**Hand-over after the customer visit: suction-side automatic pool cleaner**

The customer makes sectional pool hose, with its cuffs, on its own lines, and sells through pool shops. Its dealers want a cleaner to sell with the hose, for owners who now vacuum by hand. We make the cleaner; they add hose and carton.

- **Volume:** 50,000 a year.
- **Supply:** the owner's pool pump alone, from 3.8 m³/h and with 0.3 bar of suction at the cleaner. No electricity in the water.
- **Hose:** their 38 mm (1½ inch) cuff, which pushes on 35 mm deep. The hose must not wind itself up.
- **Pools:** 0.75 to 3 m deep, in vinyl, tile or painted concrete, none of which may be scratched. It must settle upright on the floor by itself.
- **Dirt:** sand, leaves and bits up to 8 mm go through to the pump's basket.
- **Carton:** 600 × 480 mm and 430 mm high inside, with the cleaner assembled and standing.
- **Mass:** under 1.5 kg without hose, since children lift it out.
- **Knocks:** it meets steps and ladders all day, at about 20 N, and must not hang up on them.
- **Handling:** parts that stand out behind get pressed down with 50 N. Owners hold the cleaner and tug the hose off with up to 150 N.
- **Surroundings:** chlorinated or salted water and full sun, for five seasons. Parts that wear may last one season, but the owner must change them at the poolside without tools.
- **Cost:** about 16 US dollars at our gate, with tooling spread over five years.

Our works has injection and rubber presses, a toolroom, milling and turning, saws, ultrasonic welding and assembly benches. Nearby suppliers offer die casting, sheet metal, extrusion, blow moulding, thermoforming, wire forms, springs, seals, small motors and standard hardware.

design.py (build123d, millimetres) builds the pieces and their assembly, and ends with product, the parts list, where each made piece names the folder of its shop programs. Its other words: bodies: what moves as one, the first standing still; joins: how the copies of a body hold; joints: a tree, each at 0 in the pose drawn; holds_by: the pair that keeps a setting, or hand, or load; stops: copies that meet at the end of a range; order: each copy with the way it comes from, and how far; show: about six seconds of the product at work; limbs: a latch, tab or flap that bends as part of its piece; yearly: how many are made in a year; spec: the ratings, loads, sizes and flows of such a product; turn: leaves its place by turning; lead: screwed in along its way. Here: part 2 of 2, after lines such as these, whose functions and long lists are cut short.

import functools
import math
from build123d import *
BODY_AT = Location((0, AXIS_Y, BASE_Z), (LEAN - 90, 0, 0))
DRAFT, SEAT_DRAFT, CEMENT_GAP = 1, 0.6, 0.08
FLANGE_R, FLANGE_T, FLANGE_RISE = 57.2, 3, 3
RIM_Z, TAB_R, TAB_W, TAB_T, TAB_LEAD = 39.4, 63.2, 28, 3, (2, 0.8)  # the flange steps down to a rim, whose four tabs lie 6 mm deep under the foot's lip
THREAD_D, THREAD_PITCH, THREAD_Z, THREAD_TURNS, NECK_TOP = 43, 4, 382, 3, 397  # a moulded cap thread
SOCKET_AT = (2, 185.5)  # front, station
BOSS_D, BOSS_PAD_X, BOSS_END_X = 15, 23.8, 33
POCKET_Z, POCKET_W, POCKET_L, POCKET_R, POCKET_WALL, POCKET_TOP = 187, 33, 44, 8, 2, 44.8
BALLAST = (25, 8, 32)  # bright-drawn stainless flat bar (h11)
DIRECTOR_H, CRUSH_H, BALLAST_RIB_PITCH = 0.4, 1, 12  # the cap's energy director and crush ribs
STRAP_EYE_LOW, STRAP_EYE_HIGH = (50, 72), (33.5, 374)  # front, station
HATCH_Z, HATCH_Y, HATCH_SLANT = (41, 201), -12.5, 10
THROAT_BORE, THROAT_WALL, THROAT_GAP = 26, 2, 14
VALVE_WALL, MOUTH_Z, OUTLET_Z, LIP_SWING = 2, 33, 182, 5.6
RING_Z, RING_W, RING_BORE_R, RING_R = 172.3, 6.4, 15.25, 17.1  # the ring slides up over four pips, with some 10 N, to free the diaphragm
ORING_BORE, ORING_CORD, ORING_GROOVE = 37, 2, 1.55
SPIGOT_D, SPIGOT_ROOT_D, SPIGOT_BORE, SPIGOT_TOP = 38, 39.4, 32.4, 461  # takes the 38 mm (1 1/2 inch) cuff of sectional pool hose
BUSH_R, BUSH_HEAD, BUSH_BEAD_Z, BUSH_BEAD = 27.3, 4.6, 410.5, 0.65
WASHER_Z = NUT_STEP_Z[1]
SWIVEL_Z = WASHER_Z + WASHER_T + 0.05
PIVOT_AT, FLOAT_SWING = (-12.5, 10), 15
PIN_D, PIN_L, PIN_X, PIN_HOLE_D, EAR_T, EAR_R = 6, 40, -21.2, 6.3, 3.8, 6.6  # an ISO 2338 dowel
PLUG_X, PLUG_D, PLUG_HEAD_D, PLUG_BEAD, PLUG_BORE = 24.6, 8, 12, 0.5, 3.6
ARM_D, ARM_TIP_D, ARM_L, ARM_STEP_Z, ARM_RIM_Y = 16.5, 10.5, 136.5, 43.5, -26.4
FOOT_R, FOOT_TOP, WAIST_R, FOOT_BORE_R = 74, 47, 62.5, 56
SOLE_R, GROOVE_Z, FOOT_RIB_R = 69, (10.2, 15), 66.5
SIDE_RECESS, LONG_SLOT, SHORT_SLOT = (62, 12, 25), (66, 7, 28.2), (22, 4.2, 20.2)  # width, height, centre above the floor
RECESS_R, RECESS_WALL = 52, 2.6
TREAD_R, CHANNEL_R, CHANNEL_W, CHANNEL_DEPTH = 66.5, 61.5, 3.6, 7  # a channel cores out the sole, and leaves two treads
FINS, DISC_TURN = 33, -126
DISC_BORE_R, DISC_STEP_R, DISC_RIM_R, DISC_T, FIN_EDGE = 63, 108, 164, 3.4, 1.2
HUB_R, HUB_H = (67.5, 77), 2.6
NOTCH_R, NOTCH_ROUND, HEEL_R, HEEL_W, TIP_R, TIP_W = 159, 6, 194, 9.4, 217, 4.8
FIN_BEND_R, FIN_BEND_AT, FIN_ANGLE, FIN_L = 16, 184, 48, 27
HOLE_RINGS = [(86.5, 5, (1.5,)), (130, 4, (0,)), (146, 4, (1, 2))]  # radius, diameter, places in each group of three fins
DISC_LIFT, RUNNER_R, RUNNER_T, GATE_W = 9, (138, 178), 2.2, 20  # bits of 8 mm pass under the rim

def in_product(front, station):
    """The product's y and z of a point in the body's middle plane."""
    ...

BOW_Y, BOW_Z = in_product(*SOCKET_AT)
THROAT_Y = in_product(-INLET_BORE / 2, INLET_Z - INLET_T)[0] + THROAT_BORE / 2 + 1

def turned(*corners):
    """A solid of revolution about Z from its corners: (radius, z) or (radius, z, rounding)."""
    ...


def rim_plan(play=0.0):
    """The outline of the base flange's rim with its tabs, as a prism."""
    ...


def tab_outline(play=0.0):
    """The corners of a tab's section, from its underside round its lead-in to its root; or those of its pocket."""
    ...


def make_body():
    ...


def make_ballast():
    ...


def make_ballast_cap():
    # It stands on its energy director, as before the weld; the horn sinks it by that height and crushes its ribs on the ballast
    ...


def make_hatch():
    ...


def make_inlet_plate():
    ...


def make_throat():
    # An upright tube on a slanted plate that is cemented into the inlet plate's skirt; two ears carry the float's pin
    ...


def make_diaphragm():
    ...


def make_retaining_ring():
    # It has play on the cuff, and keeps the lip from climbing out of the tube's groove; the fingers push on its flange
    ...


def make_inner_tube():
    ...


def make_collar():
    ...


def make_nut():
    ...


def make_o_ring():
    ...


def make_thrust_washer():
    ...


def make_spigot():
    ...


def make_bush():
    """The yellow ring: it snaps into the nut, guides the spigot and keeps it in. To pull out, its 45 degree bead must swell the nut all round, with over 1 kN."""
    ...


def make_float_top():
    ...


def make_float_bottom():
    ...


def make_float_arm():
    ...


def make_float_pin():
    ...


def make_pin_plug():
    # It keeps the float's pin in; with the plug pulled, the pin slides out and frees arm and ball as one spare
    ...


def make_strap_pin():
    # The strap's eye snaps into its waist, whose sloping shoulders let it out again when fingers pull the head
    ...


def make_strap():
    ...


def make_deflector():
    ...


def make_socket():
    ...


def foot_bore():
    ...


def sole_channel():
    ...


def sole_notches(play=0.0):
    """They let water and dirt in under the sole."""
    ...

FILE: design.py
@functools.cache
def make_foot():
    (low, high), (width, height, z), under = GROOVE_Z, SIDE_RECESS, FOOT_TOP - 9
    ring = turned((0, 0), (TREAD_R, 0, 1.2), (SOLE_R, low - 2.5), (SOLE_R, low - 0.5, 1), (WAIST_R, low), (WAIST_R, high), (FOOT_RIB_R, high + 0.3), (FOOT_RIB_R, high + 2.2, 0.8), (WAIST_R, high + 2.6),
                  (WAIST_R, under - 4, 1.5), (WAIST_R + 6, under), (FOOT_R, under + 0.2, 2), (FOOT_R, under + 4.9, 2.5), (FLANGE_R + 0.25, FOOT_TOP + 0.4, 1.2), (FLANGE_R + 0.1, RIM_Z), (0, RIM_Z))
    # its lip, 3.5 mm thick at its root and 5 at its edge, is worked over one tab after the other
    pockets = turned((0, RIM_Z), *tab_outline(0.1), (0, RIM_Z + TAB_T + 0.05)) & rim_plan(0.1)
    reach, inner = height / 2 + RECESS_WALL, RECESS_R - RECESS_WALL
    with BuildPart() as bulges:  # the wall steps in behind each side recess
        add(turned((inner + 0.3, z - reach), (WAIST_R - 2, z - reach), (WAIST_R - 2, z + reach), (inner + 0.3, z + reach), (inner, z)))
        with BuildSketch(Plane.XY.offset(z)):
            Rectangle(2 * FOOT_R, width + 2 * RECESS_WALL)
        extrude(amount=reach + 1, both=True, taper=DRAFT, mode=Mode.INTERSECT)
    with BuildPart() as recesses:
        with BuildSketch(Plane.YZ.offset(38)):
            with Locations((0, z)):
                RectangleRounded(width - 0.8, height - 0.8, 1.5)
        extrude(amount=26, taper=-DRAFT)
        Cylinder(RECESS_R, 100, mode=Mode.SUBTRACT)
        mirror(about=Plane.YZ)
    with BuildPart() as foot:
        add(ring)
        add([foot_bore(), pockets, sole_channel()], mode=Mode.SUBTRACT)
        add(bulges.part)
        add(recesses.part, mode=Mode.SUBTRACT)
        for (length, gap, centre), rounding in ((LONG_SLOT, 3), (SHORT_SLOT, 0.8)):
            with BuildSketch(Plane.XZ.offset(44)):
                with Locations((0, centre)):
                    RectangleRounded(length, gap - 0.6, rounding)
            extrude(amount=20, taper=-DRAFT, mode=Mode.SUBTRACT)
        add(sole_notches(), mode=Mode.SUBTRACT)
    return foot.part


def fin_line(above):
    """A line along a fin, above its underside: the start, middle and end of the bend, and the tip."""
    r, a = FIN_BEND_R - above, math.radians(FIN_ANGLE)
    bend = [(FIN_BEND_AT + r * math.sin(t), DISC_LIFT + FIN_BEND_R - r * math.cos(t)) for t in (0, a / 2, a)]
    return *bend, (bend[2][0] + FIN_L * math.cos(a), bend[2][1] + FIN_L * math.sin(a))


@functools.cache
def make_disc():
    pitch, seat = 360 / FINS, GROOVE_Z[0] + 0.2
    under, over = fin_line(0), fin_line(DISC_T)
    with BuildPart() as runner:
        apex, end = Vector(RUNNER_R[1], 0), Vector(RUNNER_R[0], 0).rotate(Axis.Z, 1.5 * pitch - math.degrees(GATE_W / 2 / RUNNER_R[0]))
        with BuildSketch():
            SlotArc(Edge.make_line(end, apex), RUNNER_T)
            mirror(about=Plane.XZ)
        extrude(amount=seat + 1, taper=-2 * DRAFT)
        add(turned((0, 0), (TIP_R, 0), (TIP_R, DISC_LIFT + 1), (DISC_RIM_R, DISC_LIFT + 1), (SOLE_R + 1, seat + 1), (0, seat + 1)), mode=Mode.INTERSECT)
    with BuildPart() as disc:
        # a shallow cone, thicker in the middle, with a raised hub and its rim turned up
        with BuildSketch(Plane.XZ):
            with BuildLine():
                Polyline(over[0], (DISC_RIM_R, DISC_LIFT + DISC_T), (DISC_STEP_R + 1, seat + 2.5), (DISC_STEP_R - 1, seat + 3.1), (HUB_R[1], seat + 3.2), (HUB_R[0] + 1.5, seat + 3.8 + HUB_H), (HUB_R[0] + 0.2, seat + 3.8 + HUB_H),
                         (HUB_R[0], seat + 3.8), (DISC_BORE_R, seat + 3.8), (DISC_BORE_R, seat), (SOLE_R + 1, seat), (DISC_RIM_R, DISC_LIFT), under[0])
                ThreePointArc(*under[:3])
                Line(under[2], under[3])
                TangentArc(under[3], over[3], tangent=Vector(under[3]) - Vector(under[2]))
                Line(over[3], over[2])
                ThreePointArc(*over[:3])
            make_face()
        revolve(axis=Axis.Z)
        # the rim is cut into fins
        with BuildSketch() as star:
            fin = [Vector(HEEL_R, -HEEL_W / 2), Vector(TIP_R, -TIP_W / 2), Vector(TIP_R, TIP_W / 2), Vector(HEEL_R, HEEL_W / 2), Vector(NOTCH_R, 0).rotate(Axis.Z, pitch / 2)]
            Polygon(*(p.rotate(Axis.Z, (k + 0.5) * pitch) for k in range(FINS) for p in fin), align=None)
            for corner, rounding in ((fin[4], NOTCH_ROUND), (fin[0], 15)):
                fillet([v for v in star.vertices() if abs(Vector(v).length - corner.length) < 0.01], rounding)
        extrude(amount=40, both=True, mode=Mode.INTERSECT)
        flanks = [face for face in disc.faces() if abs(face.normal_at().Z) < 1e-3 and face.center().length > NOTCH_R]
        fillet([edge for face in flanks for edge in face.edges() if edge.geom_type != GeomType.LINE or abs(edge.tangent_at().Z) < 0.99], FIN_EDGE)
        # holes keep a film of water under the disc
        with BuildSketch():
            for radius, d, places in HOLE_RINGS:
                for place in places:
                    with PolarLocations(radius, FINS // 3, place * pitch):
                        Circle(d / 2)
        extrude(amount=20, mode=Mode.SUBTRACT)
        with PolarLocations(0, FINS // 3, 1.5 * pitch):
            add(runner.part)
    return disc.part


if __name__ == "__main__":
    ball_at = BODY_AT * Pos(0, PIVOT_AT[0] - ARM_L, PIVOT_AT[1])
    socket, strap_pin = make_socket(), make_strap_pin()
    assembly = Compound(children=[
        Rot(0, 0, DISC_TURN) * make_disc(),  # Disc-1
        Pos(0, 0, 0) * make_foot(),  # Foot-1
        BODY_AT * make_body(),  # Body-1
        BODY_AT * Pos(0, POCKET_TOP + DIRECTOR_H - CRUSH_H - BALLAST[1] / 2, POCKET_Z) * make_ballast(),  # Ballast-1
        BODY_AT * Location((0, POCKET_TOP + DIRECTOR_H, POCKET_Z), (-90, 0, 0)) * make_ballast_cap(),  # Ballast cap-1
        BODY_AT * make_hatch(),  # Hatch-1
        BODY_AT * make_inlet_plate(),  # Inlet plate-1
        Pos(0, 0, 0) * make_throat(),  # Throat-1
        BODY_AT * make_diaphragm(),  # Diaphragm-1
        BODY_AT * Pos(0, 0, RING_Z) * make_retaining_ring(),  # Retaining ring-1
        BODY_AT * make_inner_tube(),  # Inner tube-1
        BODY_AT * make_collar(),  # Collar-1
        BODY_AT * make_nut(),  # Ribbed nut-1
        BODY_AT * Pos(0, 0, NECK_TOP + ORING_GROOVE / 2) * make_o_ring(),  # O-ring-1
        BODY_AT * Pos(0, 0, WASHER_Z) * make_thrust_washer(),  # Thrust washer-1
        BODY_AT * Pos(0, 0, SWIVEL_Z) * make_spigot(),  # Swivel spigot-1
        BODY_AT * make_bush(),  # Swivel bush-1
        BODY_AT * Location((PIN_X, *PIVOT_AT), (0, 90, 0)) * make_float_pin(),  # Float pin-1
        BODY_AT * Location((PLUG_X, *PIVOT_AT), (0, 90, 0)) * make_pin_plug(),  # Pin plug-1
        BODY_AT * Location((0, *PIVOT_AT), (90, 0, 0)) * make_float_arm(),  # Float arm-1
        ball_at * make_float_bottom(),  # Float bottom-1
        ball_at * make_float_top(),  # Float top-1
        *[BODY_AT * Location((side * BOSS_PAD_X, *SOCKET_AT), (0, side * 90, 0)) * socket for side in (-1, 1)],  # Socket
        Pos(0, 0, BOW_Z) * make_deflector(),  # Deflector-1
        Pos(0, 0, 0) * make_strap(),  # Bumper strap-1
        *[BODY_AT * Location((0, *eye), (0, 90, 0)) * strap_pin for eye in (STRAP_EYE_HIGH, STRAP_EYE_LOW)],  # Strap pin
    ])

PALE, BLUE = "#bfe6fb plastic", "#0884d4 plastic"
UP, DOWN, FRONT, BACK = ([0, *(round(v - o, 4) for v, o in zip(in_product(*way), in_product(0, 0)))] for way in ((0, 1), (0, -1), (1, 0), (-1, 0)))


def moulded(folder, material, finish):
    return {"folder": folder, "material": material, "finish": finish}


# No motor, cable, board or sensor: the pool's pump (3.8 m3/h or more: 1.5 times the flow that shuts the diaphragm) is the only supply, and switching it off the only stop.
product = {
    "name": "Suction-side automatic pool cleaner",
    "yearly": 50000,
    "pieces": {
        "Disc": moulded("disc", "TPU", "#0096f0 plastic"),  # 85 Shore A, as is the foot
        "Foot": moulded("foot", "TPU", BLUE),
        "Body": moulded("body", "ASA", PALE),
        "Ballast": {"folder": "ballast", "material": "stainless steel 316", "finish": "stainless steel"},
        "Ballast cap": moulded("ballast_cap", "ASA", PALE),
        "Hatch": moulded("hatch", "ASA", PALE),
        "Inlet plate": moulded("inlet_plate", "ASA", PALE),
        "Throat": moulded("throat", "ASA", PALE),
        "Diaphragm": moulded("diaphragm", "silicone", "#dbe36e plastic"),
        "Retaining ring": moulded("retaining_ring", "acetal (POM)", "white plastic"),
        "Inner tube": moulded("inner_tube", "ABS", "white plastic"),
        "Collar": moulded("collar", "PP", BLUE),
        "Ribbed nut": moulded("nut", "PP", PALE),
        "O-ring": {"bought": f"ORING {ORING_BORE}x{ORING_CORD}", "material": "rubber EPDM"},
        "Thrust washer": moulded("thrust_washer", "acetal (POM)", "white plastic"),
        "Swivel spigot": moulded("spigot", "ASA", PALE),
        "Swivel bush": moulded("bush", "acetal (POM)", "#e8e79a plastic"),
        "Float pin": {"bought": f"ISO2338 {PIN_D}x{PIN_L}", "material": "stainless steel 316"},
        "Pin plug": moulded("pin_plug", "TPU", PALE),
        "Float arm": moulded("float_arm", "ASA", BLUE),
        "Float bottom": moulded("float_bottom", "PVC", BLUE),  # a rigid pool-fitting grade
        "Float top": moulded("float_top", "PVC", BLUE),
        "Socket": moulded("socket", "ASA", BLUE),
        "Deflector": moulded("deflector", "TPU", BLUE),  # a hard grade, 60 Shore D, as is the strap
        "Bumper strap": moulded("strap", "TPU", BLUE),
        "Strap pin": moulded("strap_pin", "acetal (POM)", BLUE),
    },
    "bodies": {
        "disc": ["Disc-1"],
        "cleaner": ["Foot-1", "Body-1", "Ballast-1", "Ballast cap-1", "Hatch-1", "Inlet plate-1", "Throat-1", "Diaphragm-1", "Retaining ring-1", "Inner tube-1", "Collar-1", "Ribbed nut-1", "O-ring-1",
                    "Thrust washer-1", "Swivel bush-1", "Float pin-1", "Pin plug-1", "Socket-1", "Socket-2", "Deflector-1", "Bumper strap-1", "Strap pin-1", "Strap pin-2"],
        "swivel": ["Swivel spigot-1"],
        "float": ["Float arm-1", "Float bottom-1", "Float top-1"],
    },
    "joins": [  # the weld is ultrasonic; glue is solvent cement
        ["Foot-1", "Body-1", "snap"],
        ["Ballast cap-1", "Body-1", "weld"],
        ["Hatch-1", "Body-1", "snap"],
        ["Inlet plate-1", "Body-1", "glue"],
        ["Diaphragm-1", "Inlet plate-1", "press"],
        ["Inner tube-1", "Diaphragm-1", "snap"],
        ["Retaining ring-1", "Diaphragm-1", "snap"],
        ["Swivel bush-1", "Ribbed nut-1", "snap"],
        ["Throat-1", "Inlet plate-1", "glue"],
        ["Pin plug-1", "Body-1", "snap"],
        ["Float top-1", "Float bottom-1", "glue"],
        ["Float arm-1", "Float bottom-1", "glue"],
        ["Float arm-1", "Float top-1", "glue"],
        ["Socket-1", "Body-1", "glue"],
        ["Socket-2", "Body-1", "glue"],
        ["Deflector-1", "Socket-1", "snap"],
        ["Deflector-1", "Socket-2", "snap"],
        ["Bumper strap-1", "Deflector-1", "snap"],
        ["Strap pin-1", "Bumper strap-1", "snap"],
        ["Strap pin-2", "Bumper strap-1", "snap"],
    ],
    "joints": [
        {"name": "turn on disc", "type": "hinge", "on": "disc", "moves": "cleaner", "at": [0, 0, sum(GROOVE_Z) / 2], "axis": [0, 0, 1]},
        {"name": "hose swivel", "type": "hinge", "on": "cleaner", "moves": "swivel", "at": [0, *in_product(0, BUSH_BEAD_Z)], "axis": UP},
        {"name": "float arm", "type": "hinge", "on": "cleaner", "moves": "float", "at": [0, *in_product(*PIVOT_AT)], "axis": [-1, 0, 0], "range": [0, FLOAT_SWING], "holds_by": "load"},
    ],
    "stops": [{"joint": "float arm", "at": at, "between": ["Float arm-1", "Body-1"]} for at in (0, FLOAT_SWING)],
    "limbs": [
        {"name": "front lip", "of": "Diaphragm-1", "box": [[-8, 2, 62], [8, 16, 128]], "at": [0, 12, 62], "axis": [1, 0, 0], "range": [0, LIP_SWING]},
        {"name": "back lip", "of": "Diaphragm-1", "box": [[-8, -16, 62], [8, -2, 128]], "at": [0, -12, 62], "axis": [-1, 0, 0], "range": [0, LIP_SWING]},
    ],
    "order": [
        {"put": ["Body-1"]},
        {"put": ["Ballast-1"], "from": FRONT, "travel": 20},
        {"put": ["Ballast cap-1"], "from": FRONT, "travel": 15},
        {"group": "inlet", "steps": [{"put": ["Inlet plate-1"]}, {"put": ["Throat-1"], "from": DOWN, "travel": 15}]},
        {"put": ["@inlet"], "from": DOWN, "travel": 110},
        {"group": "float", "steps": [
            {"put": ["Float bottom-1"]},
            {"put": ["Float top-1"], "from": UP, "travel": 10},
            {"put": ["Float arm-1"], "from": FRONT, "travel": 20},
        ]},
        {"put": ["@float"], "from": BACK, "travel": 30},
        {"put": ["Float pin-1"], "from": [1, 0, 0], "travel": 50},
        {"put": ["Pin plug-1"], "from": [1, 0, 0], "travel": 8},
        {"group": "valve", "steps": [
            {"put": ["Diaphragm-1"]},
            {"put": ["Retaining ring-1"], "from": UP, "travel": 15},
            {"put": ["Inner tube-1"], "from": UP, "travel": 25},
        ]},
        {"put": ["@valve"], "from": UP, "travel": 380},
        {"put": ["Hatch-1"], "turn": {"at": [0, *in_product(-23, HATCH_Z[1])], "axis": [1, 0, 0], "angle": -8}, "path": [[7 * v for v in DOWN], [30 * v for v in BACK]]},
        {"put": ["Collar-1"], "from": UP, "travel": 45},
        {"put": ["O-ring-1"], "from": UP, "travel": 10},
        {"group": "head", "steps": [
            {"put": ["Ribbed nut-1"]},
            {"put": ["Thrust washer-1"], "from": UP, "travel": 20},
            {"put": ["Swivel spigot-1"], "from": UP, "travel": 20},
            {"put": ["Swivel bush-1"], "from": UP, "travel": 60},
        ]},
        {"put": ["@head"], "from": UP, "travel": 40, "lead": THREAD_PITCH, "at": [0, *in_product(0, NECK_TOP)]},
        {"put": ["Socket-1"], "from": [-1, 0, 0], "travel": 15},
        {"put": ["Socket-2"], "from": [1, 0, 0], "travel": 15},
        {"put": ["Deflector-1"], "from": [0, 1, 0], "travel": 110},
        {"put": ["Bumper strap-1"], "from": [0, 1, 0], "travel": 30},
        {"put": ["Strap pin-1", "Strap pin-2"], "from": [1, 0, 0], "travel": 20},
        {"put": ["Foot-1"], "from": [0, 0, -1], "travel": 15},
        {"put": ["Disc-1"], "from": [0, 0, -1], "travel": 35},
    ],
    "show": [
        {"move": {"float arm": FLOAT_SWING}, "seconds": 0.6},
        *({"move": {"front lip": LIP_SWING * (k % 2), "back lip": LIP_SWING * (k % 2), "turn on disc": 6 * k, "hose swivel": -12 * k}, "seconds": 0.1} for k in range(1, 21)),
        {"move": {"turn on disc": 360, "hose swivel": -720, "float arm": 0}, "seconds": 3},
    ],
    "spec": {
        "grams": 1300,
        "flows": [{"of": "water", "bar": 0.3, "in": [0, THROAT_Y, THROAT_GAP + 3], "out": [0, *in_product(0, SPIGOT_TOP - 3)], "bore": 13}],
        "loads": [  # a brief push on the float, and the hose pulled off its spigot; both are estimates
            {"on": "Float top-1", "newtons": 50, "way": DOWN},
            {"on": "Swivel spigot-1", "newtons": 150, "way": UP},
        ],
    },
}
